Subject: Welding robot arm for our compact cells

We build compact welding cells for technical colleges and railway workshops, most of them won in public tenders. Bids are scored on price and on whether the customer's own fitters can do repairs. We need a six-axis arc welding robot arm on its own pedestal, complete with wire feeder and torch. We expect to take 1,000 a year.

It must carry 10 kg, torch included, with the centre of mass 50 mm in front of the tool flange, and reach 1,420 mm from the first axis to the wrist centre. We need at least 180°/s on the three main axes, 280°/s on the wrist axes, ±150° about the vertical and repeatability of ±0.1 mm. The torch has to weld at 250 A and 60% duty, and must come through a knock against a fixture and return to its place.

The robot's mounting face must be 400 mm above the floor, with four M16 bolts on a 260 mm square, because some customers use their own stands. The pedestal's foot has 500 x 600 mm of floor. The whole may weigh 300 kg. The tool flange is ISO 9409-1-31.5-4-M5. Our cabinet holds six 400 V servo drives and accepts one motor cable and one RS-422 data cable.

The cells stand in shops at 5 to 45 °C, with grinding dust and splashes. Gears and electrical connections need IP54. Axis limits must follow ISO 10218-1, with mechanical stops on the main axes. A damaged wrist must be exchangeable as a unit inside the cell.

We aim at EUR 20,000 each, without cabinet and welding source. You are machine builders who mill, turn and assemble, and we know that your mills cannot take in a piece as tall as this pedestal. Please plan around that.

The designer's answer:

**What the brief loads**

1. **Main axes.** The worst case is the arm stretched level, with 10 kg at 610 + 660 + 80 + 50 = 1,400 mm from the shoulder. That alone is 10 × 9.81 × 1.40 = 137 N m. With estimated masses for links and feeder, the shoulder holds about 460 N m and the elbow about 140 N m.

2. **Wrist.** With the hand bent square, the load hangs 130 mm off the forearm's axis: 10 × 9.81 × 0.13 = 13 N m on A4 or A5.

**Where 1,420 mm comes from**

3. **Link lengths.** The shoulder stands 150 mm out from A1, the link arm is 610 mm, and the wrist centre lies 660 mm ahead of the elbow and 20 mm above it. Reach is 150 + 610 + √(660² + 20²) = 1,420 mm.

4. **A single link arm beside the column.** A fork would support both ends of the shoulder axis. But the A2 motor reaches 182 mm to the far side, and the link's inner face lies 72 mm to the near side, so the fork would have to span over 250 mm. A reducer with its own main bearings carries a single arm, 60 mm thick and 76 mm wide at its waist.

5. **Iron below, aluminium beyond.** Base and column are ductile iron, since A2 and A3 never lift them. Link arm, arm housing, wrist body and swivel housing are A356. In iron the same shapes would weigh about 2.6 times as much, all of it on A2.

**Six drives**

6. **A1 keeps its centre open.** A motor in line with the axis would block the cables. It stands 85 mm behind, and gears of 19 and 66 teeth drive a hollow 32.54:1 cycloidal reducer, 113:1 in all. A fixed sleeve of 50 mm bore passes the cable bundle of about 19 mm. Each tooth is 0.04 mm thin, so play at full reach is 0.08/66/32.54 × 1,420 = 0.05 mm.

7. **Wrist motors inside the wrist.** Motors at the elbow would need concentric shafts through A4. Two 0.85 kg motors in the wrist cost A3 only 9.81 × 0.85 × (0.552 + 0.480) = 8.6 N m of its 280. Toothed belts and strain wave units follow, and both motors are the same bought type. The price aim decides this.

8. **Torque and speed.** Wrist figures assume 60% efficiency.
   - A1: 490 N m rated, 1,225 peak. About 62 kg m² at 10 rad/s² needs 620.
   - A2: 650 rated for 460 held; 1,900 peak for about 1,000 when accelerating at 12 rad/s².
   - A3: 280 rated for 140 held; 840 peak.
   - A4: 0.7 × 50 × 44/26 × 0.6 = 35.5 N m, rated 33, for 13.
   - A5: 0.5 × 100 × 0.6 = 30 N m, rated 28, for 13.
   - A6: 0.5 × 50 × 0.6 = 15 N m, rated 11. That holds 10 kg up to 112 mm beside its axis.
   - A3's motor runs closest to its limit: 270/6 × 105 = 4,725 of 5,000 rpm.

9. **The link arm's joint at A2.** Twenty-four M8 on a 114 mm circle take 1,900/0.057/24 = 1.4 kN each at peak, which friction carries: at 25 kN of preload and a friction of 0.1, each holds 2.5 kN. A 2 mm steel ring spreads the head pressure over the aluminium.

**A flat seat on a frame that cannot be milled**

10. **Pedestal.** A thick top welded on would warp, and could not be faced afterwards. So the weldment ends in a 15 mm crown. The 23 mm top is faced and reamed as a loose plate, bedded on the crown in epoxy, and drawn down by eight M10 once that has cured. With a 342 mm shell and a 20 mm foot this makes 400 mm. The shell is 6 mm sheet, which helps the mass limit.

**Lines that move with the arm**

11. **Welding lines outside.** Inside the forearm, the torch lines would make a bundle of over 20 mm even without gaps, while the A4 sleeve leaves 17 mm. A larger hollow wrist costs more, and a worn hose would mean opening the arm. The torch hose therefore arches over the wrist outside, and the 39 mm hose pack to the feeder hangs beside the arm, in free loops of 1,140 and 730 mm. Two 25 mm² cables carry 250 A at 5 A/mm².

12. **Two cables to the cabinet.** A resolver board in the connector box turns six sensor signals into one RS-422 line. A 40-pole socket takes all motor and brake cores.

**Knocks and overruns**

13. **Torch.** A rigid holder would pass the blow on to the wrist gears. Eleven magnets hold two plates together, three balls at unequal gaps seat them one way only, and a switch opens at about half a degree of tilt. Release is estimated at 30 N m, about 100 N at the torch tip.

14. **Stops.** At A1's peak torque the stop sees 1,225/0.1725 = 7.1 kN. Its S235 neck, 18 x 25 mm, then bears 7,100 × 18/1,350 = 95 MPa of the 235 at which it yields. In a full-speed run it is meant to yield, take up 62 × 3.84²/2 = 457 J and be replaced; by estimate it bends 30 to 55°, which a crash run must confirm. A2 and A3 have tough steel pins under soft caps.

**Making 1,000 a year**

- Castings: sand cast, since patterns and cores suit hollow parts at this volume. They generally need 1.5° of draft, and 3 mm of stock on machined faces.
- Pedestal, hose bracket, feeder platform and flat covers: S235, plasma or laser cut, bent where needed.
- Spur gears: 42CrMo4, hobbed and induction hardened. Shafts: C45, with ground bearing seats. Flanges, pulleys, stops and torch mount: turned or milled from steel or 6061.
- Wrist covers and cable hood: moulded PC-ABS. Gaskets: die-cut NBR.
- Bought: motors, reducers, bearings, seals, belts, feeder, torch (except its gas nozzle and diffuser, which are turned from copper), hoses and connectors.

**Assembly**

1. Weld and paint the pedestal, bed its top, and anchor it.
2. Build the A1 reducer into the column, lower the column over the base's sleeve, and bolt the base down.
3. Add the A1 motor, the stops and the A2 drive.
4. Build arm and wrist on a bench, grease the wrist and run it in.
5. Fit the link arm, then the arm with its wrist.
6. Lay the cables, close the box, set the zeros with gauge pins and keys, close the covers, grease the main axes, and run in.
7. Add feeder, torch and hoses.

**Service**

- The wrist comes off whole. With its far cover off, a key is meant to reach twelve M4 screws behind the A6 motor, and four plug pairs part under the service cover.
- The connector box comes off with its sockets on wire loops, while the board stays on the base.

**Check against the brief**

- Reach 1,420 mm: met.
- 10 kg at 50 mm: met for torque, not shown for the bearings. By estimate, the A4 bearing sees 252 of 258 N m and the A1 bearing 1,670 of 1,764. Both must be worked out from weighed masses, emergency stops included; if they fail, acceleration must come down or the bearings grow. The estimates hold only while the controller limits acceleration; to be tested.
- Speed: met by motor speed and ratio; the slowest are 210°/s for 180 and 310°/s for 280.
- ±150° on A1: met, travel is ±170°. A2 goes down to 55° only: at 65° the link arm, or the conduit plate on it, would meet the motor plug from about −127° to −160°, which can damage a live line. The plug reaches out 312 mm from A1. At the height of its upper corner, 326 mm below A2, the arm's edge lies 150 + 326 × tan 35° − 38/cos 35° = 332 mm ahead of A1 and 78 mm aside, so 341 mm from it, and the plate 355 mm. At the stop, 2° lower, the arm still passes at 326 mm. This costs some reach near the floor: the elbow comes down to 350 mm above it, where 65° would give 297 mm.
- ±0.1 mm: to be tested.
- 250 A at 60% duty: the torch is rated 250 A, but its duty must be had from the maker; heating to be tested.
- Return after a knock: to be tested.
- Height 400 mm, bolt square and tool flange: met.
- Floor space: met, 424 x 544 mm of 500 x 600.
- Mass: met by estimate, 254 of 300 kg; to be weighed.
- Cabinet cables: met.
- IP54: to be tested. The cable spaces in base and column are open below; insulated cables run there, but also the base's bare earth lug, which must be covered or sealed, as must the bonding lug outside.
- 5 to 45 °C: to be tested.
- ISO 10218-1: not met yet. The stops are to be tested by a crash run. The standard also wants provision for adjustable stops on A1; the model has fixed ones only, so it must be added.
- Wrist exchange: laid out for, not yet shown; the key's reach to all twelve screws is to be tested.
- Repairs by the customer's fitters: to be tried with their own tools.
- 1,000 a year: to be tested in the shop.
- EUR 20,000: not costed; castings and bought parts must be priced before release. Sand castings, common wrist motors and outside hoses serve it.

Two further weak spots remain. Near the ends of travel, hoses and conduit bend to about 0.4 of the radius usual for long life. That can break the insulation of 400 V and welding cables, so before release the free loops must be laid out wider, to keep the usual radius in every bend, and flexed on trial; they will take more room in the cell. The other stays open too: A6 turns all round only with the hand stretched; bent down 30° or more, the torch meets the wrist near 180°, and bent up as far, near 0°. The controller must bar these positions, or the torch must stand further out; neither is settled. The free loops stay a miss until they are relaid: the model still has them with their tight bends.

design.py (build123d, millimetres) builds the pieces and their assembly, and ends with product, the parts list, where each made piece names the folder of its shop programs. Its other words: bodies: what moves as one, the first standing still; joins: how the copies of a body hold; joints: a tree, each at 0 in the pose drawn; couples: gears, screws, belts and cables; cables: drawn only; order: each copy with the way it comes from, and how far; show: about six seconds of the product at work; stands: false if it is held, hung or bolted down; mounted: what a wall, door or bench holds; yearly: how many are made in a year; spec: the ratings, loads, sizes and flows of such a product; drives: what moves each axis; tools: tool points with their payload; unit: two parts of one bought reducer or screw; harnesses: wires and cables with their ends, holds and runs, cut to length; tolerances: datums, sizes and fits that matter, by piece. Part 1 of 6:

FILE: design.py
"""Six-axis arc welding robot, 10 kg at 1420 mm, on its pedestal, with wire feeder, collision mount and torch."""
import math
from bisect import bisect
from collections import namedtuple
from functools import cache
from itertools import accumulate

from build123d import *


# ---------------------------------------------------------------- axes
PEDESTAL_H = 400
SHOULDER_X, SHOULDER_Z, LINK_L, ELBOW_OFFSET, FOREARM_L, HAND_L = 150, 450, 610, 20, 660, 80
POSE = {"A1": 29, "A2": -83, "A3": 78, "A4": 0, "A5": 83, "A6": 53}
LIMITS = {"A1": (-170, 170), "A2": (-185, 55), "A3": (-137, 163), "A4": (-185, 185), "A5": (-120, 120), "A6": (-350, 350)}  # at 55 the link arm and its plate pass the motor plug
SPEEDS = {"A1": 220, "A2": 210, "A3": 270, "A4": 380, "A5": 310, "A6": 490}
# With full payload the controller keeps A1, A2 and A3 under 10, 12 and 25 rad/s2. Stretched, with 10 kg at 50 mm from the flange, all three at once
# tilt the bearing of A4 with 252 N m (it takes 258) and that of A1 with 1670 N m (it takes 1764).

# ---------------------------------------------------------------- fits and standards
STOCK, DRAFT = 3, 1.5  # on castings: machining stock, and draft in degrees
BLENDS = {"box seat": 8, "gear case": 12, "boss": 4, "elbow": 8, "inlet": 5}
PLAY, PRESS, BEARING_FIT, PIN_FIT, LEAD_IN = 0.04, 0.03, 0.01, 0.02, 0.5
GASKET_T, GASKET_GAP = 1, 0.8  # flat gaskets, free and as fitted
PITCH = {3: 0.5, 4: 0.7, 5: 0.8, 6: 1, 8: 1.25, 10: 1.5, 12: 1.75, 16: 2}
TAP_DRILL = {3: 2.5, 4: 3.3, 5: 4.2, 6: 5, 8: 6.8, 10: 8.5, 12: 10.2, 16: 14}
CLEARANCE = {3: 3.4, 4: 4.5, 5: 5.5, 6: 6.6, 8: 9, 10: 11, 16: 18}  # ISO 273
CAP_HEAD = {3: (5.5, 2.5), 4: (7, 3), 5: (8.5, 4), 6: (10, 5), 8: (13, 6), 10: (16, 8)}  # ISO 4762: head, key
BUTTON_HEAD = {4: (7.6, 2.2, 2.5), 6: (10.5, 3.3, 4), 8: (14, 4.4, 5)}  # ISO 7380: head, height, key
SUNK_HEAD, SUNK_BELOW = {3: (6.72, 1.86, 2)}, 0.14  # ISO 10642: head, height, key; the head lies so far under the face
KEYS = {8: (3, 1.8, 1.4), 14: (5, 3, 2.3), 19: (6, 3.5, 2.8)}  # DIN 6885 (on 8 mm the next size up, as small servomotors have it): width, depth in shaft and hub
DRILL_POINT = 140
GAUGE_D, SMALL_GAUGE = 8, 4  # an axis is at its zero where a gauge pin or key enters both of its links: A2 at -90, A3 at 90, the others at 0

# ---------------------------------------------------------------- pedestal
FOOT_W, FOOT_D, FOOT_T, FOOT_R = 424, 544, 20, 20
ANCHOR_PITCH, ANCHOR_Y = 130, 248
TOP_W, TOP_CORNER, TOP_T, TOP_STOCK, TOP_HOLE = 460, 100, 23, 2, 160
TOP_THREADS = {8: [(197, 52), (156, 156)], 10: [(165, 122), (122, 165)]}  # spare threads in each quarter
BASE_PINS, BASE_PIN = [(-130, 95), (100, -135)], (12, 24)  # a round and a flattened pin locate the base
SHELL_X, SHELL_Y, SHELL_FRONT, SHELL_T = 212, 205, 93, 6
# The weldment is too tall for the mill: it ends in a crown plate, on which the finished top is bedded in epoxy and screwed down
CROWN_T, CROWN_LIP, CROWN_HOLE, CROWN_SCREWS, CROWN_SCREW_SUNK = 15, 6, 220, [(135, 70), (70, 135)], 11
SHELL_H = PEDESTAL_H - TOP_T - CROWN_T - FOOT_T
SHELL_SIDE = SHELL_Y - (SHELL_X - SHELL_FRONT)
SHELL_WINDOW = (116, 78, 281)  # width, height, middle above the foot
HATCH_T, HATCH_Z, HATCH_H, HATCH_WING, HATCH_SCREW, HATCH_R, HATCH_NOTCH = 2, 24, 112, 62, 76, 20, (46, 14)
BRACKET_X, BRACKET_T, BRACKET_H, BRACKET_SCREWS = 10, 6, 72, 44  # it stands against the edge of the top plate, over the window
CLAMP_W, CLAMP_H, CLAMP_HALF, CLAMP_GAP, CLAMP_COVER_T, CLAMP_BOLTS = 68, 30, 29, 0.6, 3, 53
CUFF_D, CUFF_WALL, CUFF_NECK, CUFF_DROP, CUFF_BEND, CUFF_TAIL, CUFF_LIP_D, CUFF_CLIP_W = 56, 4, 10, 70, 50, 30, 25, 9

# ---------------------------------------------------------------- base (z from its mounting face)
BASE_FRONT, BASE_REAR, BASE_HALF, BASE_FOOT_T, BASE_BOLTS = 157, -176, 157, 24, 260
BASE_H, DRUM_D, DRUM_TOP_D, DRUM_WALL = 260, 306, 294, 9
DECK_Z, DECK_TOP = 201, 226
BOX_X, BOX_W, BOX_H, BOX_Z, BOX_DEPTH, BOX_WALL = -160, 176, 164, 110, 52, 5
BOX_SCREWS = (154, 142)
DRUM_SCREW = (220, 206)  # angle, height
X30_AT, X31_AT, X31_D = (52, -10), (-30, -58), 20  # on the box's back: across, up
X30_CUTOUT, X30_HOLES = (36, 84), (32, 103)  # bulkhead housing of size 16 B
ENTRY_PLATE_T, ENTRY, ENTRY_SLOT, ENTRY_SCREWS = 3, (104, 20, 10), (82, 12), 93  # a plate with two membrane strips shuts the box off from the base
# That plate carries the board and stays on the base. The box comes off with its two sockets, on loops of single cores that let it stand 50 mm away.
ENTRY_PLATE_SCREWS, MOTOR_ENTRY_AT, RESOLVER_ENTRY_AT, SERVICE_LOOP = [(78, 59), (-78, -59)], (42, -10), (-8, 57), 96
MOTOR_CABLE_D, RESOLVER_CABLE_D, EARTH_WIRE_D = {"A1": 6, "A2": 6, "A3": 5.4, "A4": 4.2, "A5": 4.2, "A6": 4.2}, 4, 3.6
RESOLVER_ROW, RESOLVER_PITCH, MOTOR_PITCH = (4, 35), 14, 11  # the board's row of sockets, and the holes of the two strips
DRAIN_R, DRAIN_Z, DRAIN_Y, EARTH_BOLT, BASE_EARTH, BASE_POST = 38, 212, 146, (12, 151, 60), (-16, -40), (80, 14)
BOARD_W, BOARD_H, BOARD_T, BOARD_HOLES, BOARD_AT, BOARD_SPACER = 96, 96, 1.6, (86, 86), (-18, -18), 10
BASE_TOOLING_HOLES, COLUMN_TOOLING_HOLES = [(-163, -100), (-163, 100), (-92, 140), (92, 140), (141, 90)], [(-75, 143), (75, 143)]
# The A1 stop is a T of mild steel. Its neck stands the drive's 7 kN, bends at 23 to 35 kN, and so takes the 450 J of a run at full speed and load in about 30 degrees.
STOP_Z, STOP_TOP, STOP_T, STOP_FOOT, STOP_NECK, STOP_ROOT_R, STOP_SCREWS, A1_BUFFER = 200, 258, 25, (72, 22), 18, 8, 48, (20, 8)
LUG_W, LUG_L, LUG_T, LUG_TOP, LUG_SLOT, LUG_GRIP, LUG_SCREWS = 20, 62, 30, 299, 10, 20, (9, 26)  # the column's lug lies in a slot, which takes that force

# ---------------------------------------------------------------- column (z from the base's mounting face)
SKIRT_Z, SKIRT_D, SKIRT_H, GEAR_CASE_D, GEAR_CASE_TOP = 262, 300, 18, 228, 341
PAD_Y, PAD_W, PAD_L, PAD_HOLES, FRONT_PAD_X, FRONT_PAD_W = 154, 174, 52, 110, 168, 60
A1_GAUGE, SKIRT_SCREW, VENT = (-114, -77), (-131, -92), (120, -7, 547)
A1_MOTOR_X, A1_MOTOR_Z, A2_MOTOR_Y = -85, 368, 18
# Lofted bodies are rows of: place along the body, two edges across, two edges along y, fullness.
SHOULDER_ROWS = [(270, -40, 142, -104, 70, 2.4), (298, -34, 152, -84, 54, 2.8), (332, -26, 176, -66, 42, 3.6), (370, -20, 224, -54, 36, 5), (410, -15, 250, -49, 35, 7),
                 (450, -3, 256, -48, 35, 7), (490, 20, 248, -48, 35, 7), (522, 48, 228, -48, 34, 6), (544, 80, 200, -46, 30, 5), (556, 118, 172, -38, 22, 3)]
PLINTH_ROWS = [(270, -146, -10, -84, 84, 2.8), (300, -147, -12, -74, 74, 3.6), (335, -149, -16, -67, 67, 5), (355, -151, -18, -66, 66, 7), (376, -151, -18, -66, 66, 7)]
CABLE_POCKET = [(-27, 340), (66, 340), (72, 385), (56, 430), (52, 476), (30, 476), (6, 440), (-6, 400), (-10, 362), (-27, 358)]
CABLE_POCKET_Y, CABLE_BAY, CABLE_BAY_Y = -30, [(50, 346), (90, 346), (106, 322), (138, 322), (138, 359), (112, 368), (88, 383), (50, 383)], -14
CABLE_PORT, CABLE_PORT_D, BUSH_Y = (122, 322), 44, -25
HOOD_X, HOOD_Z, HOOD_Y, HOOD_W, HOOD_H, HOOD_DEPTH, HOOD_WALL = 40, 440, 38, 84, 104, 128, 3
HOOD_SEAT_SCREW = (24, 474)  # y, z
HOOD_POSTS, SPACER_BOLTS = [(-28, -38), (28, -38)], (125, 25)
CLIP_D, CLIP_EYE = 19, (-20, 0, 11.5)
FIXING_BOSSES, FIXING_Y = [(3, 374), (76, 535)], -54
A2_BUFFERS, BUFFER_Y, BUFFER_D, BUFFER_L = [(165, 313), (34, 373)], -66, 18, 20
STOP_PIN_D, STOP_PIN_L, BUFFER_END = 14, {"Stop pin": 45, "A3 stop pin": 60}, 2  # each buffer of A2 and A3 is a cap on a tough pin, which bends before its seat gives way
FRONT_BOSS_L, FRONT_BOSS_H, REAR_BOSS_D = 36, 32, 36  # round the stop pins; the front boss runs back into the shoulder, beside the cable port

# ---------------------------------------------------------------- link arm (z from A2 toward A3)
OUTPUT_Y, LINK_INNER, LINK_OUTER, LINK_PARTING, LINK_WALL = -75, -72, -132, -81, 8
LINK_HUBS = (76, 65)  # radii at A2 and A3
LINK_FLANK = [(95, 57), (220, 44), (370, 38), (470, 41), (540, 51)]  # z, half width
LINK_RECESSES = [(131, -116, 96, LINK_PARTING), (110, -116, 80, -92)]  # screw ledge: diameter, y; well: diameter, y
CHANNEL_Y, CHANNEL_ENDS, CHANNEL_RAMP, CHANNEL_SLOPE = -117, (77, 90), 16, 3  # the channel in the outer face: floor, radii round A2 and A3, run of its end and side walls
CHANNEL_FLANK = [(68, 36), (210, 28), (370, 26), (470, 29), (526, 34)]  # z, half width
LINK_PLUG, LINK_GAUGES, THRUST_RING_T = (-44, 62), {"A2": 60, "A3": 240}, 2  # the gauge holes lie at these angles, between two screws of each reducer case
CONDUIT_X, CONDUIT_Y, CONDUIT_D, CONDUIT_HOLDERS, CONDUIT_HOLDER_TURNS = 0, -160, 28.5, (138, 472), (0, 15)  # the upper holder leans toward the forearm
CONDUIT_FOOT, CONDUIT_FOOT_SCREWS = (24, 56), [(0, -23), (0, 23)]
LINK_CORE_HOLES, LINK_CORE_HOLE_D = (CONDUIT_HOLDERS[0], 310, CONDUIT_HOLDERS[1]), 32
HOSE_X, HOSE_D, HOSE_HOLDERS = 18, 39, (216, 410)
CONDUIT_LOOPS, HOSE_LOOPS, TORCH_HOSE_L = (415, 490), (1140, 730), 742  # free lengths at shoulder and elbow, and from the feeder to the torch
PLATE_T, PLATE_Z, PLATE_L, PLATE_BACK, PLATE_FRONT, PLATE_FOOT, PLATE_Y = 3, 184, 254, -36, 60, -4, -184
PLATE_SCREWS = [(-14, PLATE_Z + z) for z in (66, PLATE_L - 66)]  # on two bosses in the channel

# ---------------------------------------------------------------- arm housing (x from A3 toward the wrist)
ARM_ROWS = [(20, -70, 78, -36, 30, 4), (70, -62, 79, -42, 44, 3.4), (120, -53, 79, -52, 54, 3), (190, -45, 78, -57, 58, 2.6), (280, -39, 78, -58, 58, 2.2), (325, -38, 78, -58, 58, 2),
            (348, -38, 78, -58, 58, 2)]
ARM_ROOM_ROWS = [(92, -40, 56, -30, 34, 3), (130, -43, 60, -45, 47, 3), (190, -38, 70, -50, 51, 2.6), (280, -32, 71, -51, 51, 2.2), (319, -31, 71, -51, 51, 2)]
ELBOW_D, A3_MOTOR_Y, ARM_END, BULKHEAD_X, FOREARM_D = 170, 30, 345, 322, 116
INLET_X, INLET_Y, INLET_COVER, INLET_WINDOW, INLET_PORT_X = 222, -60, (156, 78), (130, 52), 228
SERVICE_X, SERVICE_Y, SERVICE_COVER, SERVICE_WINDOW = 240, 64, (192, 88), (164, 64)
CABLE_SEAL_L, CABLE_SEAL_BORE = 8, 14  # a slit insert shuts the conduit off from the arm housing
TAG, TAG_AT, TAG_SCREWS = (10, 22, 1), (61, -12), [(0, -6), (0, 6)]  # a small bright plate beside the gland
ARM_COVER_T, GROMMET_X, GROMMET_D, GROMMET_BORE, TIE_POST, TIE_POST_L = 3, -52, 32, 8.5, (176, -10), 70
PLATFORM_Z, PLATFORM_T, PLATFORM_X, PLATFORM_Y, PLATFORM_LIP, PLATFORM_LIP_X = 89, 3, (-142, 200), (-70, 130), 16, -60
PLATFORM_SEAT_X, ELBOW_BUFFER, ELBOW_BUFFER_D, ELBOW_BUFFER_L = 80, (127, 29), 28, 24
ELBOW_BOSS_L, ELBOW_BOSS_H, ELBOW_BOSS_Y = 90, 44, -15  # inside, the boss of the stop pin runs into the roof and the elbow's wall
HOSE_END, HOSE_END_SCREWS = (240, 100), 36  # a tongue of the platform holds the end of the hose pack

# ---------------------------------------------------------------- wrist (x from A3, on the A4 axis)
WRIST_X, WRIST_WALL_X, WRIST_SIDE, FORK_X, FORK_NEAR, FORK_FAR, NOSE_R = 390, 401, 54, 590, -46, 36, 42
FORK_MIDDLE = (FORK_NEAR + FORK_FAR) / 2
WRIST_ROWS = [(387, -58, 58, -58, 58, 2), (405, -58, 58, -59, 58, 2.1), (440, -57, 57, -66, 61, 3.2), (490, -54, 54, -71, 66, 6), (560, -50, 50, -71, 71, 7),
              (620, -45, 45, -71, 71, 8), (660, -42, 42, -71, 71, 9)]
WRIST_ROOM_ROWS = [(403, -49, 49, -46, 46, 2.1), (440, -50, 50, -56, 46, 3), (468, -49, 49, -58, 45, 3.7), (494, -47, 47, -46, 45, 4.2), (560, -43, 43, -45, 45, 5), (583, -41, 41, -45, 45, 5)]
WRIST_WINDOWS, WINDOW_H, FORK_ACCESS_D = {-1: (545, 72), 1: (497, 170)}, 53, 75  # in the near and the far side: middle, length
WRIST_SCREWS, WRIST_CABLE_BORE, A4_SLEEVE_FLANGE = 56, 42, 46  # the circle of screws lies within the fork's opening
TEST_PORT, A5_GAUGE_R, A5_PILOT = (452, -24, 52), 30, 20
WRIST_PAD = (484, 40, 58, 12)  # on top: middle, length, height, half width
NEAR_BORE, FAR_BORE, A5_RING_BORE, A5_FLANGE_SCREWS, A5_SEAT_DEPTH, SUPPORT_Y, FAR_SEAL_Y = 42, 34, 34, (24, 42), 0.3, 22.5, 44  # bores of the fork, and the places of its far bearing and O-ring
COVER_NOSE, COVER_H, COVER_WALL, COVER_SEAT, COVER_SEAM, COVER_FIELD = 39, 16, 2.2, 9, 0.5, (578, 114, 34, 0.5)  # field: middle, length, height, depth
COVER_HOLE, COVER_WELL, GATE_FLAT = 3.8, 6.4, 0.3  # wide holes take up the scatter of the long mouldings
Cover = namedtuple("Cover", "rear half corner screws")
COVERS = {"A5": Cover(498, 50, 0, [(503.5, 44), (588, 38), (660, 33), (693, 0)]),
          "A6": Cover(402, 44, 24, [(414, 33), (516, 36), (588, 34.5), (660, 33), (693, 0)])}  # the far one, over the longer belt and the wrist's screws
COVER_SPOTS = {axis: sorted({(x, side * z) for x, z in cover.screws for side in (-1, 1)}) for axis, cover in COVERS.items()}
HAND_D, HAND_END, HAND_NEAR, HAND_FAR, A6_SEAT = 68, 75, -20, 35, 46
SMALL_FLANGE = (16, 40)  # four M3 on the wrist motors and bearing flanges

# ---------------------------------------------------------------- drives
Motor = namedtuple("Motor", "square body cap_d cap pilot circle screw shaft shaft_l grams")
MOTORS = {"A1": Motor(126, 162, 102, 42, 110, 145, 8, 19, 40, 10400), "A2": Motor(110, 128, 90, 36, 95, 130, 8, 19, 36, 7800), "A3": Motor(100, 154, 90, 40, 80, 115, 6, 14, 42, 5400)}
MOTOR_FLANGE_T, MOTOR_PILOT_H, MOTOR_COLLAR = 12, 5, 6
SMALL_BODIES, SMALL_GRAMS = {"Wrist": 82, "A4": 96}, {"Wrist": 850, "A4": 1050}  # the A4 motor has a stack of 50 mm, those in the wrist of 36
# Power and resolver socket of each motor: the middle of its mouth, and the way its plug comes out
SOCKETS = {"A1": [((x, -80, -118), (0, 0, 1)) for x in (-28, 8)], "A2": [((x, -72, -132), (0, 0, -1)) for x in (20, -16)],
           "A3": [((x, -80, z), (1, 0, 0)) for x, z in ((8, -138), (36, -104))], **{name: [((-4, y, -body - 6), (1, 0, 0)) for y in (-11, 10)] for name, body in SMALL_BODIES.items()}}
SOCKET_L = {"A1": 34, "A2": 34, "A3": 23}
SMALL_SQUARE, SMALL_PILOT, SHAFT_D, SHAFT_COLLAR, SMALL_SHAFT_L = 50, 30, 8, 10.5, 13
SMALL_NOSES = {"Wrist": (2.5, SMALL_SHAFT_L), "A4": (7.5, 21)}  # length of pilot and shaft; the A4 motor has a shaft seal, and an O-ring on its pilot
Cycloid = namedtuple("Cycloid", "flange body carrier flange_t length ring_circle ring_screw ring_count out_circle out_screw out_count input crank_circle pins ratio grams")
CYCLOIDS = {"A1": Cycloid(222, 184, 156, 22, 66, 204, 8, 12, 132, 10, 9, 65, 108, 52, 32.54, 14600),
            "A2": Cycloid(189, 160, 132, 22, 66, 175, 6, 24, 114, 8, 24, 30, 78, 40, 121, 9300),
            "A3": Cycloid(159, 132, 112, 18, 62, 146, 6, 24, 96, 6, 18, 24, 66, 40, 105, 6300)}
CASE_START, CASE_FLANGE, DISC_Z, DISC_T, PLANET_T = 5, 17, 22, 11, 8
Gear = namedtuple("Gear", "module teeth width")
A1_PINION, A1_WHEEL, A4_PINION, A4_WHEEL, MITRE = Gear(2, 19, 16), Gear(2, 66, 14), Gear(1, 26, 9), Gear(1, 44, 8), Gear(1, 20, 4)
BACKLASH = 0.04  # off each tooth: the A1 pair leaves 0.05 mm of play at full reach
A1_GEAR_Z, A1_BEARING_Z, A1_SEAL_Z, SLEEVE_D = 301, 316, 328, 55
A4_OFFSET = A4_PINION.module * (A4_PINION.teeth + A4_WHEEL.teeth) / 2
A4_SEAT, A4_D, A4_RING_L, A4_OUTPUT_D, A4_L, A4_INPUT_D, A4_GEAR_X = 353, 110, 20, 85, 40, 30, 332
A4_RING_CIRCLE, A4_RING_SEAL, A4_FLEXSPLINE_D, A4_GRAMS, A4_BRACKET_RELIEF = 102, 80, 64, 2100, 2
A4_PINION_L, A4_PINION_HUB, A4_BRACKET_T, A4_BRACKET_FOOT, A4_BRACKET_SCREWS = 14, 20, 3, 12, 26
A4_SPIGOT, A4_PINION_BORE, A4_MOTOR_SEAL_Z, A4_SLEEVE_D, A4_PORT, A4_GAUGE_ANGLE = 60, SMALL_PILOT + 0.05, 5.2, 20, (335, 10, 52), 67.5
A4_SEAL_Y, A4_SEAL_PATH, FACE_GROOVE = 10, (87, 67, 33), (2.5, 1.55)  # the O-ring round both A4 gears: middle, middle line; width and depth of its groove
FlatUnit = namedtuple("FlatUnit", "d ring length output ring_circle out_circle ratio grams")
FLAT_UNITS = {"A5": FlatUnit(70, 23, 26, 52, 62, 29, 100, 650), "A6": FlatUnit(62, 19, 24, 44, 55, 38, 50, 460)}
WAVE_HUB, WAVE_WASHER, WAVE_GRIP, OUTPUT_BORE = (3.5, 15), (13, 1.5), 0.2, 14  # a screw and washer, put in through the output, draw each wave generator against its shoulder
BELT_PITCH, BELT_W, PULLEY_TEETH, PULLEY_D, PULLEY_GROOVE, PULLEY_TEETH_Z, PULLEY_L = 3, 6, 28, 26, (2, 1.2), 2, 9.5  # HTD 3M
BELT_TEETH = {"A5": 100, "A6": 148}
BELT_SPAN = {axis: (teeth - PULLEY_TEETH) * BELT_PITCH / 2 for axis, teeth in BELT_TEETH.items()}
MOTOR_PLATE, MOTOR_PLATE_T, MOTOR_PLATE_SCREWS = (54, 74), 3, (36, 62)
A4_SLEEVE_X = WRIST_WALL_X - 2  # its flange is shut in between a shoulder and the A4 reducer
TIE_PIN, TIE_PIN_SIZE = (438, 34), (6, 60)
MITRE_HUB, SET_SCREW_L, SET_SCREW_Z = 16, 4, {"A4 pinion": 11.5, "Pulley": 5, "Mitre gear": 18}
MITRE_SEAT = 23  # from the wrist centre to the back of each mitre gear
# Both shafts that leave the wrist's grease room have a hardened and ground collar between two bearings, and a lip seal on that collar
JOURNAL_D, JOURNAL_SEAL_D, JOURNAL_SEAL_W, INNER_BEARING_Z = 10, 14, 3, {"A5": -FORK_NEAR - WAVE_HUB[0], "A6": MITRE_SEAT}
RELIEF_D, RELIEF_W = 7.6, 1.1  # a groove at the shoulder of each ground bearing seat, in which the wheel runs out
A5_FACE_SEAL, A5_FACE_GROOVE = 36, (2, 1.1)  # an O-ring of 1.5 mm cord in each face of the A5 reducer: bore; width and depth of its groove
KEY_L, KEY_SEATS = 8, {"A5 input shaft": (32.5, 57.5), "A6 pinion shaft": (13, 57.5), "A6 input shaft": (13, 51.5)}  # from the wrist centre

# ---------------------------------------------------------------- welding equipment
FEEDER_X, FEEDER_BACK, FEEDER_Z, FEEDER_RAIL, WIRE_Z = (-54, 170), 130, 131, 26, 226
FEEDER_FRONT = [(-58, 141), (-67, 240), (-22, 339)]  # y, z on its bowed face
FEEDER_MIDDLE, ROLL_PITCH, FITTING_THREAD = sum(FEEDER_X) / 2, (76, 38), 16
KEYPAD, KEYPAD_Y, KEYPAD_Z, KEYPAD_PANEL = (100, 33), -54, 149, [(52, -22), (78, -9), (78, 9), (64, 21)]  # half of the sunk panel round the keypad
FEEDER_BAIL = [(-26, -10, 111), (-70, -10, 111), (-66, -52, 99), (48, -52, 99), (48, -33, 99)]
FEEDER_PORTS = {"current": ((70, 300), 40, 128), "control": ((92, 250), 24, 40), "gas": ((62, 252), 16, 40), "air": ((62, 222), 16, 40)}  # y and z, diameter, length
MOUNT_D, MOUNT_T, SUPPORT_T, MAGNET_D, MAGNET_T, MAGNET_CIRCLE, MAGNETS = 104, 26, 22, 15, 8, 78, 12
MOUNT_HUB, MOUNT_BACK, MOUNT_RIM_Z = 64, (80, 2), 9  # the base plate's back is bevelled, and clears the wrist body at both ends of A5
BALL_CIRCLE, BALL_ANGLES, BALL_D, BALL_OUT, SEAT_CONE, DOWEL_L = 52, (75, 165, 285), 8, 2.8, 118, 14  # three unequal gaps, so that the support plate seats one way only
SWITCH_D, SWITCH_GAP, SWITCH_LEAD = 18, 0.6, [(0, 0), (24, 0), (34, 19.5)]  # in the middle, the switch opens at 0.45 degrees of tilt toward any side
BELLOWS_L, BELLOWS_Z, BELLOWS_LIP, BELLOWS_SEAT = 18, MOUNT_T - 6, 3, 99
TORCH_OFFSET, TORCH_DROP, TORCH_TILT, TORCH_SEAT_D, TORCH_BODY_L, TORCH_PLUG_L = 88, 51, 10, 38, 78, 116
GUARD_BORE, GUARD_WIRE, GUARD_TURNS, GUARD_L, GUARD_SEAT, GUARD_BEND = 44, 3.5, 15, 144, 12, 24  # the coil at the feeder: it sits on the plug, and curves up by so many degrees
BOOT_D, BOOT_BORE, BOOT_L, BOOT_RIBS, BOOT_COLLAR, BOOT_BEND = (42, 38), 29, 150, 13, 14, 22  # the ribbed boot on the torch: diameters at foot and tip
HOLDER_D, HOLDER_T, HOLDER_W, HOLDER_L, HOLDER_SLIT, HOLDER_SCREW = 60, 24, 40, 104, 2, (24, -11.5)
HOLDER_STEPS, HOLDER_GROOVE = [(-34, 31), (-76, 36)], (-57, 16, 42, 8, 5)  # where each step begins, and its height; the groove for the switch lead: x, z, length, width, depth
NECK_D, NECK_Z, NECK_STRAIGHT, NECK_R, NECK_ANGLE, NECK_TAIL, NECK_TURN = 16, 50, 82, 120, 22, 34, 50
COLLAR_D, COLLAR_L, NOZZLE_HOLDER_L = 24, 38, 20
NECK_BORE, NECK_TUBE, NECK_INSULATION, NECK_STEM, NECK_HEAD, NECK_KEY = 7, 12, 14, 28, 8, (2, 4.2, 4)  # key: width at tip and root, length
NECK_PARTS = ("Torch neck", "Neck sleeve", "Neck jacket", "Neck collar", "Nozzle holder", "Nozzle insulator")
NOZZLE_D, NOZZLE_L, DIFFUSER_L, STICK_OUT = 24, 62, 32, 40
DIFFUSER_THREAD, NOZZLE_THREAD, FINE_PITCH, NECK_FACE, INSULATOR_L, THREADS_END = 10, 20, 1, 12, 5, 14
FLANGE_CIRCLE, FLANGE_PILOT, FLANGE_BORE, FLANGE_PIN = 31.5, 40, 20, 5  # ISO 9409-1-31.5-4-M5
MOUNT_RECESS = FLANGE_PILOT + 0.1  # so that pilot and pin go in together

# ---------------------------------------------------------------- the frame of each link
X, Y, Z = Vector(1, 0, 0), Vector(0, 1, 0), Vector(0, 0, 1)
BASE = Pos(0, 0, PEDESTAL_H)
COLUMN = BASE * Rot(0, 0, POSE["A1"])
LINK = COLUMN * Pos(SHOULDER_X, 0, SHOULDER_Z) * Rot(0, POSE["A2"] + 90, 0)
ARM = LINK * Pos(0, 0, LINK_L) * Rot(0, POSE["A3"] - 90, 0)
FOREARM = ARM * Pos(0, 0, ELBOW_OFFSET)
WRIST = FOREARM * Rot(POSE["A4"], 0, 0)
HAND = WRIST * Pos(FOREARM_L, 0, 0) * Rot(0, POSE["A5"], 0)
FLANGE = HAND * Pos(HAND_L, 0, 0) * Rot(0, 90, 0) * Rot(0, 0, 180 + POSE["A6"])
TORCH = FLANGE * Pos(TORCH_OFFSET, 0, TORCH_DROP) * Rot(0, -TORCH_TILT, 0)
NECK = TORCH * Pos(0, 0, NECK_Z) * Rot(0, 0, NECK_TURN)
NECK_END = NECK * Pos(-NECK_R, 0, NECK_STRAIGHT) * Rot(0, -NECK_ANGLE, 0) * Pos(NECK_R, 0, NECK_TAIL)


# ================================================================ modelling aids
def facing(way, x=0, y=0, z=0):
    """A place whose z points that way; its x is X, or Y where it faces along X."""
    return Plane((x, y, z), x_dir=Y if abs(way.X) > 0.9 else X, z_dir=way).location


def up(z):
    return Pos(0, 0, z)


FLIP = Rot(180, 0, 0)


def polar(r, angle):
    return r * math.cos(math.radians(angle)), r * math.sin(math.radians(angle))


def circle_of(d, count, start=0):
    return [polar(d / 2, start + 360 * k / count) for k in range(count)]


def corners(w, h):
    return [(-w / 2, -h / 2), (w / 2, -h / 2), (w / 2, h / 2), (-w / 2, h / 2)]


def in_each_quarter(spots):
    return [corner for x, y in spots for corner in corners(2 * x, 2 * y)]


def rod(d, z0, z1, at=Location()):
    return at * up(min(z0, z1)) * Solid.make_cylinder(d / 2, abs(z1 - z0))


def outline(points):
    """A face through points (x, y), or (x, y, corner radius)."""
    with BuildSketch(mode=Mode.PRIVATE) as sketch:
        turning = sum(a[0] * b[1] - a[1] * b[0] for a, b in zip(points, points[1:] + points[:1]))
        Polygon(*[p[:2] for p in points[::1 if turning > 0 else -1]], align=None)
        for p in points:
            if len(p) > 2 and p[2]:
                fillet(sketch.vertices().sort_by_distance((p[0], p[1], 0))[0], p[2])
    return sketch.sketch.face()


def oblong(w, h, r=0):
    return outline([(*p, r) for p in corners(w, h)])


def disc(d):
    return Face(Wire.make_circle(d / 2))


def slot(length, width):
    with BuildSketch(mode=Mode.PRIVATE) as sketch:
        SlotOverall(length, width)
    return sketch.sketch.face()


def stretches(path):
    """The middle, turned along the way, and the length of each straight of a path."""
    return [(Pos((a[0] + b[0]) / 2, (a[1] + b[1]) / 2) * Rot(0, 0, math.degrees(math.atan2(b[1] - a[1], b[0] - a[0]))), math.dist(a, b)) for a, b in zip(path, path[1:])]


def hexagon(flats):
    return outline(circle_of(flats / math.cos(math.pi / 6), 6))


def prism(face, z0, z1, at=Location(), draft=0):
    """The face drawn from z0 to z1, narrowing by the draft on its way."""
    if not draft:
        return at * Solid.extrude(up(z0) * face, (0, 0, z1 - z0))
    return at * Solid.extrude_taper(up(z0) * (face if z1 > z0 else -face), (0, 0, z1 - z0), draft)


def drawn_in_y(face, x, z, near, far):
    """A pad that stands on the parting plane y = 0, with draft both ways."""
    at = facing(-Y, x, 0, z)
    return prism(face, 0, -near, at, DRAFT) + prism(face, 0, -far, at, DRAFT)


def blended(body, other, r):
    """The two as one, with a fillet all along the line where they meet."""
    both = body + other
    return both.fillet(r, new_edges(body, other, combined=both))


def chamfered(profile):
    """Points (radius, z) of a closed profile of (diameter, z), or (diameter, z, chamfer)."""
    points, out = [Vector(p[0] / 2, p[1]) for p in profile], []
    for k, p in enumerate(points):
        ends = (points[k - 1], points[(k + 1) % len(points)])
        out += [p + (q - p).normalized() * profile[k][2] for q in ends] if len(profile[k]) > 2 else [p]
    return [(p.X, p.Y) for p in out]


def half_section(profile):
    return Plane.XZ * outline(chamfered(profile))


def turned(profile, at=Location()):
    return at * Solid.revolve(half_section(profile), 360, Axis.Z)


def ring(bore, d, z0, z1):
    return [(bore, z0), (d, z0), (d, z1), (bore, z1)]


def ribs(root, crest, z0, z1, count):
    """The outside of a ribbed sleeve, as part of a profile."""
    step = (z1 - z0) / count
    return [(d, z0 + step * (k + f)) for k in range(count) for d, f in ((root, 0.1), (crest, 0.35), (crest, 0.65), (root, 0.9))]


def section(x, u0, u1, v0, v1, n, slope):
    """A full oval across X. n: 2 an ellipse, 6 nearly square. Both halves lean in from the parting by slope."""
    middle, half, edges = (u0 + u1) / 2, (u1 - u0) / 2, []
    for high in (v1, v0):
        lean = min(slope * abs(high), 0.6 * half)
        turns = [k * math.pi / 400 for k in range(401)]
        unit = [Vector(math.copysign(abs(math.cos(t)) ** (2 / n), math.cos(t)), math.sin(t) ** (2 / n) if 0 < k < 400 else 0) for k, t in enumerate(turns)]
        fine = [Vector(x, middle + (half - lean * p.Y) * p.X, high * p.Y) for p in unit]
        run = [0, *accumulate((b - a).length for a, b in zip(unit, unit[1:]))]
        spots = [(bisect(run, s := run[-1] * k / 12) - 1, s) for k in range(1, 12)]
        points = [fine[0], *(fine[i] + (fine[i + 1] - fine[i]) * ((s - run[i]) / (run[i + 1] - run[i])) for i, s in spots), fine[-1]]
        ways = [Vector(0, -lean, way * high) * (run[-1] / 12) for way in (1, -1)]
        edges.append(Edge.make_spline(points, ways, parameters=list(range(13)), scale=False))
    return Wire(edges)


def even(rows):
    """Rows at even steps, on curves that pass through the given ones and never overshoot them."""
    steps = [math.hypot(b[0] - a[0], max(abs(v - u) for u, v in zip(a[1:5], b[1:5]))) for a, b in zip(rows, rows[1:])]
    rates = [[(v - u) / h for u, v in zip(a, b)] for a, b, h in zip(rows, rows[1:], steps)]
    slopes = [rates[0], *([2 * p * q / (p + q) if p * q > 0 else 0 for p, q in zip(a, b)] for a, b in zip(rates, rates[1:])), rates[-1]]
    out, count = [], max(round(sum(steps) / 13), 10)
    for i in range(count):
        s, k = i * sum(steps) / (count - 1), 0
        while k < len(steps) - 1 and s > steps[k]:
            s, k = s - steps[k], k + 1
        t, h = s / steps[k], steps[k]
        out.append([(1 + 2 * t) * (1 - t) ** 2 * a + t * (1 - t) ** 2 * h * p + t * t * (3 - 2 * t) * b + t * t * (t - 1) * h * q
                    for a, b, p, q in zip(rows[k], rows[k + 1], slopes[k], slopes[k + 1])])
    return out


def sculpted(rows, along):
    """A smooth body through rows, along X (edges in z, then y) or along Z (edges in x, then y); it parts at y = 0."""
    rows = even(rows if along == Z else [(x, -z1, -z0, y0, y1, n) for x, z0, z1, y0, y1, n in rows])
    near = [(rows[max(k - 1, 0)], rows[min(k + 1, len(rows) - 1)]) for k in range(len(rows))]
    steep = [min(math.hypot(1, max(abs(b[1] - a[1]), abs(b[2] - a[2])) / (b[0] - a[0])), 4) for a, b in near]
    return Solid.make_loft([Plane((0, 0, 0), x_dir=along, z_dir=Y) * section(*r, math.tan(math.radians(DRAFT)) * s) for r, s in zip(rows, steep)])


# A cut stands on its floor "at" and is open along z for "height"; size is a diameter, a slot's (length, width), or (width, depth, corner radius); lead is a chamfer at its mouth.
Cut = namedtuple("Cut", "name at size height lead", defaults=[0])
# A hole starts at its mouth "at" and runs along -z. kind: "clear", "blind", "countersunk", "cone", "ream", "blind ream", "tap" or "through tap".
Hole = namedtuple("Hole", "at d depth kind")


def pockets(cuts):
    shapes = []
    for cut in cuts:
        if isinstance(cut.size, tuple):
            shapes.append(prism((slot if len(cut.size) == 2 else oblong)(*cut.size), 0, cut.height, cut.at))
        elif cut.lead:
            shapes.append(turned([(0, 0), (cut.size, 0), (cut.size, cut.height - cut.lead), (cut.size + 2 * cut.lead, cut.height), (0, cut.height)], cut.at))
        else:
            shapes.append(rod(cut.size, 0, cut.height, cut.at))
    return shapes


def pilot(hole):
    """Diameter and full depth of the drill that goes before a blind thread or a reamer."""
    return (TAP_DRILL[hole.d], hole.depth + 2 * PITCH[hole.d]) if hole.kind == "tap" else (round(hole.d - 0.2, 1) if hole.d < 13 else round(hole.d) - 0.5, hole.depth + 1)


def drill_point(d):
    return d / 2 / math.tan(math.radians(DRILL_POINT / 2))


def countersink(hole):
    return SUNK_HEAD[math.floor(hole.d)][0] + 2 * SUNK_BELOW


def drilled(piece):
    """The holes of that piece, as solids to take away."""
    shapes = []
    for hole in HOLES.get(piece, []):
        if hole.kind in ("tap", "blind ream"):
            d, depth = pilot(hole)
            shapes.append(turned([(0, 0), (hole.d, 0), (hole.d, -hole.depth), (d, -hole.depth), (d, -depth), (0, -depth - drill_point(d))], hole.at))
        elif hole.kind == "blind":
            shapes.append(turned([(0, 0), (hole.d, 0), (hole.d, -hole.depth), (0, -hole.depth - drill_point(hole.d))], hole.at))
        elif hole.kind == "cone":
            shapes.append(turned([(0, 0), (hole.d, 0), (0, -hole.depth)], hole.at))
        elif hole.kind == "countersunk":
            shapes.append(turned([(0, 0), (countersink(hole), 0), (hole.d, (hole.d - countersink(hole)) / 2), (hole.d, -hole.depth), (0, -hole.depth)], hole.at))
        else:
            shapes.append(rod(hole.d, 0, -hole.depth, hole.at))
    return shapes


def machine(piece):
    """Takes the piece's seats, pockets and holes out of the part that is being built."""
    for shape in pockets(CUTS.get(piece, [])):
        add(shape, mode=Mode.SUBTRACT)
    if piece in HOLES:
        add(drilled(piece), mode=Mode.SUBTRACT)


Fold = namedtuple("Fold", "path t r length")  # sheet bent to the left along its outside path, and drawn along z


def folded_section(fold):
    points = [Vector(*p) for p in fold.path]
    normals = [Z.cross(b - a).normalized() for a, b in zip(points, points[1:])]
    pairs = list(zip(normals[:1] + normals, normals + normals[-1:]))
    inner = [p + (m + n) * (fold.t / (1 + m.dot(n))) for p, (m, n) in zip(points, pairs)]
    bent = [0 < k < len(points) - 1 for k in range(len(points))]
    return outline([(p.X, p.Y, b * (fold.r + fold.t)) for p, b in zip(points, bent)] + [(p.X, p.Y, b * fold.r) for p, b in zip(inner, bent)][::-1])


def gear_section(gear):
    """Involute teeth of 20 degrees, the first one on +x."""
    pitch_r, pressure = gear.module * gear.teeth / 2, math.radians(20)
    base, root, tip = pitch_r * math.cos(pressure), pitch_r - 1.25 * gear.module, pitch_r + gear.module
    involute = lambda a: math.tan(a) - a
    half = lambda r: math.degrees((math.pi / 2 - BACKLASH / gear.module) / gear.teeth + involute(pressure) - involute(math.acos(min(base / r, 1))))
    start, step, edges = max(base, root), 360 / gear.teeth, []
    radii = [start + (tip - start) * f for f in (0, 0.15, 0.4, 0.7, 1)]
    for k in range(gear.teeth):
        for side in (-1, 1):
            edges.append(Edge.make_spline([Vector(*polar(r, k * step + side * half(r))) for r in radii]))
            if base > root:
                edges.append(Edge.make_line(*(polar(r, k * step + side * half(base)) for r in (root, base))))
        edges.append(Edge.make_three_point_arc(*(polar(tip, k * step + side * half(tip)) for side in (-1, 0, 1))))
        edges.append(Edge.make_three_point_arc(*(polar(root, k * step + a) for a in (half(start), step / 2, step - half(start)))))
    face = Face(Wire(edges))
    return face if face.normal_at().Z > 0 else -face


def keyed_bore(d, z0, z1):
    width, _, depth = KEYS[d]
    return rod(d, z0, z1) + prism(oblong(d / 2 + depth, width), z0, z1, Pos(d / 4 + depth / 2, 0, 0))


def key_on(d, z0, z1):
    """A round-ended key, DIN 6885 A, on the +x side of a shaft."""
    width, depth, _ = KEYS[d]
    return prism(Rot(0, 0, 90) * slot(z1 - z0, width), 0, width, facing(X, d / 2 - depth, 0, (z0 + z1) / 2))


# ================================================================ layout: where each copy sits, what holds it, and the step at which it goes in
PLACES, BODIES, JOINS, HOLES, CUTS, SCREWS = {}, {"base": []}, [], {}, {}, {}
ORANGE, BLACK, GREY = "#f2600c paint", "#141414 paint", "#4d565a paint"


def put(piece, body, *places):
    """Places copies of a piece on a body, and gives their names."""
    names = [f"{piece}-{len(PLACES.get(piece, [])) + k + 1}" for k in range(len(places))]
    PLACES.setdefault(piece, []).extend(places)
    BODIES.setdefault(body, []).extend(names)
    return names


def piece_of(copy):
    return copy.rpartition("-")[0]


def place_of(copy):
    return PLACES[piece_of(copy)][int(copy.rpartition("-")[2]) - 1]


def point(frame, x=0, y=0, z=0):
    return [round(v, 4) for v in (frame * Pos(x, y, z)).position]


def way(frame, v=Z):
    return [round(c, 7) for c in (frame * Pos(*v)).position - frame.position]


def step(copies, frame, v=Z, travel=80):
    return {"put": copies, "from": way(frame, v), "travel": travel}


def group(name, steps, frame, v=Z, travel=150):
    return [{"group": name, "steps": steps}, step(["@" + name], frame, v, travel)]


def join(copies, other, how):
    JOINS.extend([copy, other, how] for copy in copies)
    return copies


def new_at(known, at):
    return all((at.position - other.at.position).length > 0.01 for other in known)


def holes(piece, at, spots, d, depth, kind="clear"):
    """Holes in a piece, at spots of a face in the piece's own frame."""
    for spot in spots:
        if new_at(HOLES.setdefault(piece, []), at * Pos(*spot)):
            HOLES[piece].append(Hole(at * Pos(*spot), d, depth, kind))


def screws(name, body, size, length, at, spots, through, into, wall=0, sunk=0, kind="ISO4762", finish="blackened steel"):
    """A set of screws with their heads on "at". through: (copy, thickness) of what they clamp; into: the tapped copy, right through if its wall is given.
    Cap screws are of class 12.9, and go in with medium thread lock unless they touch PC-ABS or carry the earth."""
    own, grip = lambda copy: place_of(copy).inverse() * at, 0
    for copy, thickness in through:
        if copy:
            holes(piece_of(copy), own(copy) * up(-grip), spots, CLEARANCE[size], thickness)
        grip += thickness
    if into:
        holes(piece_of(into), own(into) * up(-grip), spots, size, wall or length - grip + 2 * PITCH[size], "through tap" if wall else "tap")
    if sunk:
        CUTS.setdefault(piece_of(through[0][0]), []).extend(Cut("counterbores", own(through[0][0]) * Pos(*spot), CAP_HEAD[size][0] + 0.5, sunk) for spot in spots)
    SCREWS[name] = (kind, size, length, finish)
    return step(put(name, body, *[at * Pos(*spot) for spot in spots]), at, Z, length + 5)


def studs(name, body, size, length, places, into, wall=0):
    """Bought pieces that screw in by a stud of their own."""
    for at in places:
        holes(piece_of(into), place_of(into).inverse() * at, [(0, 0)], size, wall or length + 2 * PITCH[size], "through tap" if wall else "tap")
    return step(put(name, body, *places), places[0], Z, length + 5)


def grease_plug(body, at, into, passage, size=10, name=None, seat=None):
    """Each gear room has one to fill and one to let the old grease out; they go in with thread sealant."""
    own = place_of(into).inverse() * at
    CUTS[piece_of(into)].append(Cut("plug seat", own, seat or {6: 10, 10: 18, 16: 22}[size], 12))
    holes(piece_of(into), own * up(-1), [(0, 0)], math.floor(TAP_DRILL[size]), passage, "blind")
    return studs(name or "Grease plug" + f" M{size}" * (size != 10), body, size, size, [at], into)


def dowel(name, body, d, length, at, tight, loose, wall=0):
    """A pin across the joint face "at", half of it pressed into the copy below, where the hole goes right through if the wall is given."""
    holes(piece_of(tight), place_of(tight).inverse() * at * (FLIP * up(wall) if wall else Pos()), [(0, 0)], d - PIN_FIT, wall or length / 2, "ream" if wall else "blind ream")
    holes(piece_of(loose), place_of(loose).inverse() * at * FLIP, [(0, 0)], d + PIN_FIT, length / 2 + 1, "blind ream")
    return step(join(put(name, body, at * up(-length / 2)), tight, "press"), at, Z, length)

def link_gauge(axis, z, into):
    """The hole for the gauge pin: through the link arm, under a cap, and through the reducer's flange into the casting behind it."""
    size, case = CYCLOIDS[axis], place_of(f"{axis} reducer case-1")
    u, v = polar(size.ring_circle / 2, LINK_GAUGES[axis])
    holes("Link arm", facing(-Y, u, LINK_OUTER + 8, z + v), [(0, 0)], GAUGE_D, LINK_INNER - LINK_OUTER - 8, "ream")
    holes(f"{axis} reducer case", up(CASE_FLANGE + size.flange_t), [(u, -v)], GAUGE_D + 0.4, size.flange_t)
    holes(piece_of(into), place_of(into).inverse() * case * up(CASE_FLANGE + size.flange_t) * FLIP, [(u, v)], GAUGE_D, 10, "blind ream")
    return studs("Screw cap", "link", 10, 6, [LINK * facing(-Y, u, LINK_OUTER, z + v)], "Link arm-1")


def link_screws(axis, length, ledge_y):
    """A steel ring spreads the pressure of the heads over the aluminium."""
    at = place_of(f"{axis} reducer carrier-1") * up(ledge_y - OUTPUT_Y) * FLIP
    thrust_ring = put(f"{axis} thrust ring", "link", at)
    return [step(thrust_ring, at), carrier_screws(axis, "link", length, [(thrust_ring[0], THRUST_RING_T), ("Link arm-1", OUTPUT_Y - ledge_y)], ORANGE)]


def earth_screw(name, size, length, at, into):
    """On a bare spot face, with a toothed washer over the cable lug."""
    return [step(put(f"Earth lock washer M{size}", "base", at * up(1)), at, Z, 10), screws(name, "base", size, length, at * up(1.8), [(0, 0)], [(None, 1.8)], into, finish="zinc steel")]


def stop_pin(name, body, at, length, into, piece="Stop pin"):
    depth = STOP_PIN_L[piece] + BUFFER_END - length
    holes(piece_of(into), place_of(into).inverse() * at, [(0, 0)], STOP_PIN_D, depth, "blind ream")
    pin = join(put(piece, body, at * up(-depth)), into, "press")
    return [step(pin, at, Z, STOP_PIN_L[piece]), step(join(put(name, body, at), pin[0], "press"), at, Z, length)]


def set_screw(body, hub, d):
    """Holds a keyed hub of that diameter on its 8 mm shaft, opposite the key."""
    mouth = facing(-X, -d / 2, 0, SET_SCREW_Z[piece_of(hub)])
    holes(piece_of(hub), mouth, [(0, 0)], 3, (d - SHAFT_D) / 2 + 0.5, "through tap")
    at = place_of(hub) * mouth * up(SET_SCREW_L - (d - SHAFT_D) / 2)
    return step(put("Set screw with thread lock", body, at), at, Z, 12)


def gasket(name, body, cover_at):
    return step(put(name, body, cover_at * up(-(GASKET_T + GASKET_GAP) / 2)), cover_at, Z, 20)


def cable_clip(body, length, at, into):
    """A rubber-lined clip on the end of a spacer bolt."""
    post, clip = studs(f"Spacer bolt {length}", body, 6, 10, [at], into), put("Cable clip", body, at * up(length))
    return [post, step(clip, at, Z, 40), screws("Button screw M6 with thread lock", body, 6, 12, at * up(length + 2), [(0, 0)], [(clip[0], 2)], None, kind="ISO7380", finish="zinc steel")]


def holder_spots(d):
    return [(side * (d / 2 + 10), 0) for side in (-1, 1)]


def hose_holder(body, at, sheet, thickness):
    holder, spots = put("Hose holder", body, at), holder_spots(HOSE_D)
    return [step(holder, at), screws("Holder screw", body, 5, 16, at * up(6), spots, [(holder[0], 6), (sheet, thickness)], None),
            {"put": put("Lock nut M5", body, *[at * Pos(*spot, -thickness) * FLIP for spot in spots]), "path": [way(at, Z * -16), way(at, X * 120)]}]


def bearing(size, at, turns_with, shaft, stands_with, housing=None):
    """A ring without a shaft or housing to be pressed to slides on its seat."""
    inner, outer = put(f"Bearing {size} inner ring", turns_with, at), put(f"Bearing {size} outer ring", stands_with, at)
    return (join(inner, shaft, "press") if shaft else inner) + (join(outer, housing, "press") if housing else outer)


def motor(name, body, rotor_body, at):
    parts = [put(f"{name} motor {part}", body, at)[0] for part in ("housing", "stator", "brake", "resolver")]
    return {"put": parts + put(f"{name} motor rotor", rotor_body, at)}


def motor_screws(axis, body, at, into):
    size = MOTORS[axis]
    return screws(f"Motor screw M{size.screw}", body, size.screw, 25, at * up(-MOTOR_FLANGE_T) * FLIP, circle_of(size.circle, 4, 45), [(f"{axis} motor housing-1", MOTOR_FLANGE_T)], into, finish="zinc steel")


def o_ring(name, body, at):
    return {"put": put(name, body, at), "in_place": "opened"}  # stretched over its pilot


def case_seat(axis):
    return OUTPUT_Y + CASE_FLANGE + CYCLOIDS[axis].flange_t


def reducer(axis, case_body, case_at, carrier_body, carrier_at, *input_place):
    """A cycloidal reducer as it is delivered, and its two O-rings. input_place: body and place of its input gear, unless that comes loose."""
    size = CYCLOIDS[axis]
    parts = put(f"{axis} reducer case", case_body, case_at) + put(f"{axis} reducer carrier", carrier_body, carrier_at)
    parts += put(f"{axis} reducer input gear", *input_place) if input_place else []
    parts += put(f"{axis} reducer disc", carrier_body, *[carrier_at * up(DISC_Z + z) for z in (0, DISC_T + PLANET_T + 1)])
    parts += put(f"{axis} reducer crank", carrier_body, *[carrier_at * Pos(*spot) for spot in circle_of(size.crank_circle, 3)])
    return [{"put": parts}, o_ring(f"{axis} case O-ring", case_body, case_at * up(CASE_FLANGE + size.flange_t + 6)),
            step(put(f"{axis} output O-ring", carrier_body, carrier_at * up(0.6)), carrier_at, -Z, 20)]


def case_screws(axis, body, length, into, finish):
    size = CYCLOIDS[axis]
    return screws(f"{axis} case screw", body, size.ring_screw, length, place_of(f"{axis} reducer case-1") * up(CASE_FLANGE) * FLIP, circle_of(size.ring_circle, size.ring_count, 180 / size.ring_count),
                  [(f"{axis} reducer case-1", size.flange_t)], into, finish=finish)


def carrier_screws(axis, body, length, through, finish):
    size, grip = CYCLOIDS[axis], sum(thickness for _, thickness in through)
    return screws(f"{axis} carrier screw", body, size.out_screw, length, place_of(f"{axis} reducer carrier-1") * up(-grip) * FLIP, circle_of(size.out_circle, size.out_count, 180 / size.out_count),
                  through, f"{axis} reducer carrier-1", finish=finish)


def input_gear_end(axis):
    return (A2_MOTOR_Y if axis == "A2" else A3_MOTOR_Y) - OUTPUT_Y - DISC_Z - DISC_T + 1


def input_gear_screw(axis, size, length):
    """Draws the input gear onto the motor shaft; it is reached through the carrier's bore."""
    end = input_gear_end(axis)
    return screws(f"{axis} gear screw, thread lock", f"{axis} rotor", size, length, place_of(f"{axis} reducer input gear-1") * up(end), [(0, 0)],
                  [(f"{axis} reducer input gear-1", end - MOTORS[axis].shaft_l)], f"{axis} motor rotor-1")


FLOOR = Location()
A1_FACE = SKIRT_Z - CASE_FLANGE - CYCLOIDS["A1"].flange_t
HATCH_CORNER = (SHELL_X + HATCH_T, SHELL_SIDE + HATCH_T * math.tan(math.pi / 8))
FOLDS = {
    "Pedestal shell": Fold([(-SHELL_X, 0), (-SHELL_X, -SHELL_SIDE), (-SHELL_FRONT, -SHELL_Y), (SHELL_FRONT, -SHELL_Y), (SHELL_X, -SHELL_SIDE), (SHELL_X, 0)], SHELL_T, 8, SHELL_H),
    "Pedestal hatch": Fold([(HATCH_CORNER[0] - wing, side * (HATCH_CORNER[1] + wing)) for side, wing in ((-1, HATCH_WING), (-1, 0), (1, 0), (1, HATCH_WING))], HATCH_T, 3, HATCH_H),
    "Conduit plate": Fold([(PLATE_FOOT, LINK_OUTER), (PLATE_BACK, LINK_OUTER), (PLATE_BACK, PLATE_Y), (PLATE_FRONT, PLATE_Y)], PLATE_T, 3, PLATE_L),
    "Feeder platform": Fold([(PLATFORM_Y[1], -PLATFORM_LIP), (PLATFORM_Y[1], 0), (PLATFORM_Y[0], 0), (PLATFORM_Y[0], -PLATFORM_LIP)], PLATFORM_T, 3, PLATFORM_X[1] - PLATFORM_X[0]),
}

# ---------------------------------------------------------------- machined faces and seats of the castings
CUTS["Base"] = [
    Cut("mounting face", facing(-Z, -10), (400, 380, 25), STOCK), Cut("screw face of the deck", facing(-Z, z=DECK_Z), 176, STOCK),
    Cut("rim", up(BASE_H), DRUM_D + 44, STOCK), Cut("deck", up(DECK_TOP), 196, STOCK), Cut("carrier pilot", up(A1_FACE), CYCLOIDS["A1"].carrier, DECK_TOP - A1_FACE, LEAD_IN),
    Cut("sleeve seat", up(A1_FACE - 10), SLEEVE_D + 4, 10, LEAD_IN), Cut("cable bore", up(DECK_Z - 1), SLEEVE_D - 5, 13),
    *[Cut("bolt seats", Pos(x, y, BASE_FOOT_T), 36, STOCK) for x, y in corners(BASE_BOLTS, BASE_BOLTS)],
    Cut("box face", facing(-X, BOX_X, 0, 147), (260, 240, 25), 9), Cut("earth seat", facing(Y, *EARTH_BOLT), 22, 6)]
BOX_FLOOR = BOX_DEPTH - BOX_WALL
BOARD_SPOTS = [(BOARD_AT[0] + x, BOARD_AT[1] + y) for x, y in corners(*BOARD_HOLES)]
EARTH_AT = (16, -62)
# Each strip: its middle on the plate, and the place and diameter of each cable in it.
ENTRIES = {"Motor cable entry": (Pos(*MOTOR_ENTRY_AT) * Rot(0, 0, 90), [(MOTOR_PITCH * (k - 3), d) for k, d in enumerate([EARTH_WIRE_D, *MOTOR_CABLE_D.values()])]),
           "Resolver cable entry": (Pos(*RESOLVER_ENTRY_AT), [(RESOLVER_PITCH * (k - 2.5), RESOLVER_CABLE_D) for k in range(6)])}
CUTS["Connector box"] = [
    Cut("rim", FLIP, (BOX_W + 50, BOX_H + 50, 25), 2), Cut("earth seat", Pos(*EARTH_AT, BOX_FLOOR) * FLIP, (44, 20, 9), 2), Cut("back", up(BOX_DEPTH), (BOX_W + 50, BOX_H + 50, 25), 2),
    Cut("motor socket cut-out", Pos(*X30_AT, BOX_FLOOR - 2), (*X30_CUTOUT, 6), BOX_WALL + 2), Cut("data socket hole", Pos(*X31_AT, BOX_FLOOR - 2), X31_D, BOX_WALL + 2)]
CUTS["Column"] = [
    Cut("underside", facing(-Z, z=SKIRT_Z), (400, 380, 25), 8), Cut("A1 case pilot", facing(-Z, z=A1_GEAR_Z - 10), CYCLOIDS["A1"].body + PLAY, A1_GEAR_Z - 10 - SKIRT_Z, 1),
    Cut("gear chamber", facing(-Z, z=A1_BEARING_Z), 146, A1_BEARING_Z - A1_GEAR_Z + 10), Cut("centre gear bearing seat", facing(-Z, z=A1_BEARING_Z + 10), 85 + 2 * BEARING_FIT, 10, LEAD_IN),
    Cut("seal seat", facing(-Z, z=A1_SEAL_Z + 8), 72, 10, LEAD_IN), Cut("sleeve bore", facing(-Z, z=GEAR_CASE_TOP + 5), SLEEVE_D + 2, 10),
    Cut("A1 motor face", Pos(A1_MOTOR_X - 8, 0, A1_MOTOR_Z), (146, 156, 10), 40), Cut("A1 motor pilot", Pos(A1_MOTOR_X, 0, A1_MOTOR_Z - 6), MOTORS["A1"].pilot, 6, 1),
    Cut("skirt screw seat", Pos(*SKIRT_SCREW, SKIRT_Z + 10), 14, 8),
    Cut("A2 case face", facing(-Y, SHOULDER_X, case_seat("A2"), SHOULDER_Z), CYCLOIDS["A2"].flange + 3, 30), Cut("A2 case pilot", facing(-Y, SHOULDER_X, case_seat("A2") + 30, SHOULDER_Z), CYCLOIDS["A2"].body, 30, 1),
    *[Cut("fixing bosses", facing(-Y, x, FIXING_Y, z), 25, 8) for x, z in FIXING_BOSSES], *[Cut("buffer seats", facing(-Y, x, BUFFER_Y, z), 20, 8) for x, z in A2_BUFFERS],
    Cut("hood seat", facing(Y, HOOD_X, HOOD_Y, HOOD_Z), (HOOD_W + 30, HOOD_H + 24, 25), STOCK),
    Cut("A2 motor face", facing(Y, SHOULDER_X, A2_MOTOR_Y, SHOULDER_Z), (116, 116, 10), 22), Cut("A2 motor pilot", facing(Y, SHOULDER_X, A2_MOTOR_Y - 6, SHOULDER_Z), MOTORS["A2"].pilot, 6, 1),
    *[Cut("lifting pad", facing(Y * side, 0, side * PAD_Y, SKIRT_Z + 10), (PAD_W + 66, 54, 25), STOCK) for side in (-1, 1)],
    Cut("stop lug seat", facing(X, FRONT_PAD_X, 0, SKIRT_Z + 18), (FRONT_PAD_W + 4, 62, 10), 14),
    Cut("stop slot", facing(X, FRONT_PAD_X - LUG_SLOT, 0, (SKIRT_Z + LUG_TOP) / 2) * Rot(0, 0, 90), (LUG_TOP - SKIRT_Z + LUG_W + 4, LUG_W + 0.1), LUG_SLOT)]
CUTS["Link arm"] = [cut for axis, z, (ledge_d, ledge_y, _, _) in zip(("A2", "A3"), (0, LINK_L), LINK_RECESSES) for cut in (
    Cut(f"{axis} hub face", facing(Y, 0, LINK_INNER, z), CYCLOIDS[axis].flange, STOCK), Cut(f"{axis} carrier pilot", facing(Y, 0, OUTPUT_Y, z), CYCLOIDS[axis].carrier, LINK_INNER - OUTPUT_Y, LEAD_IN),
    Cut(f"{axis} screw ledge", facing(-Y, 0, ledge_y, z), ledge_d, ledge_y - LINK_OUTER, 1))]
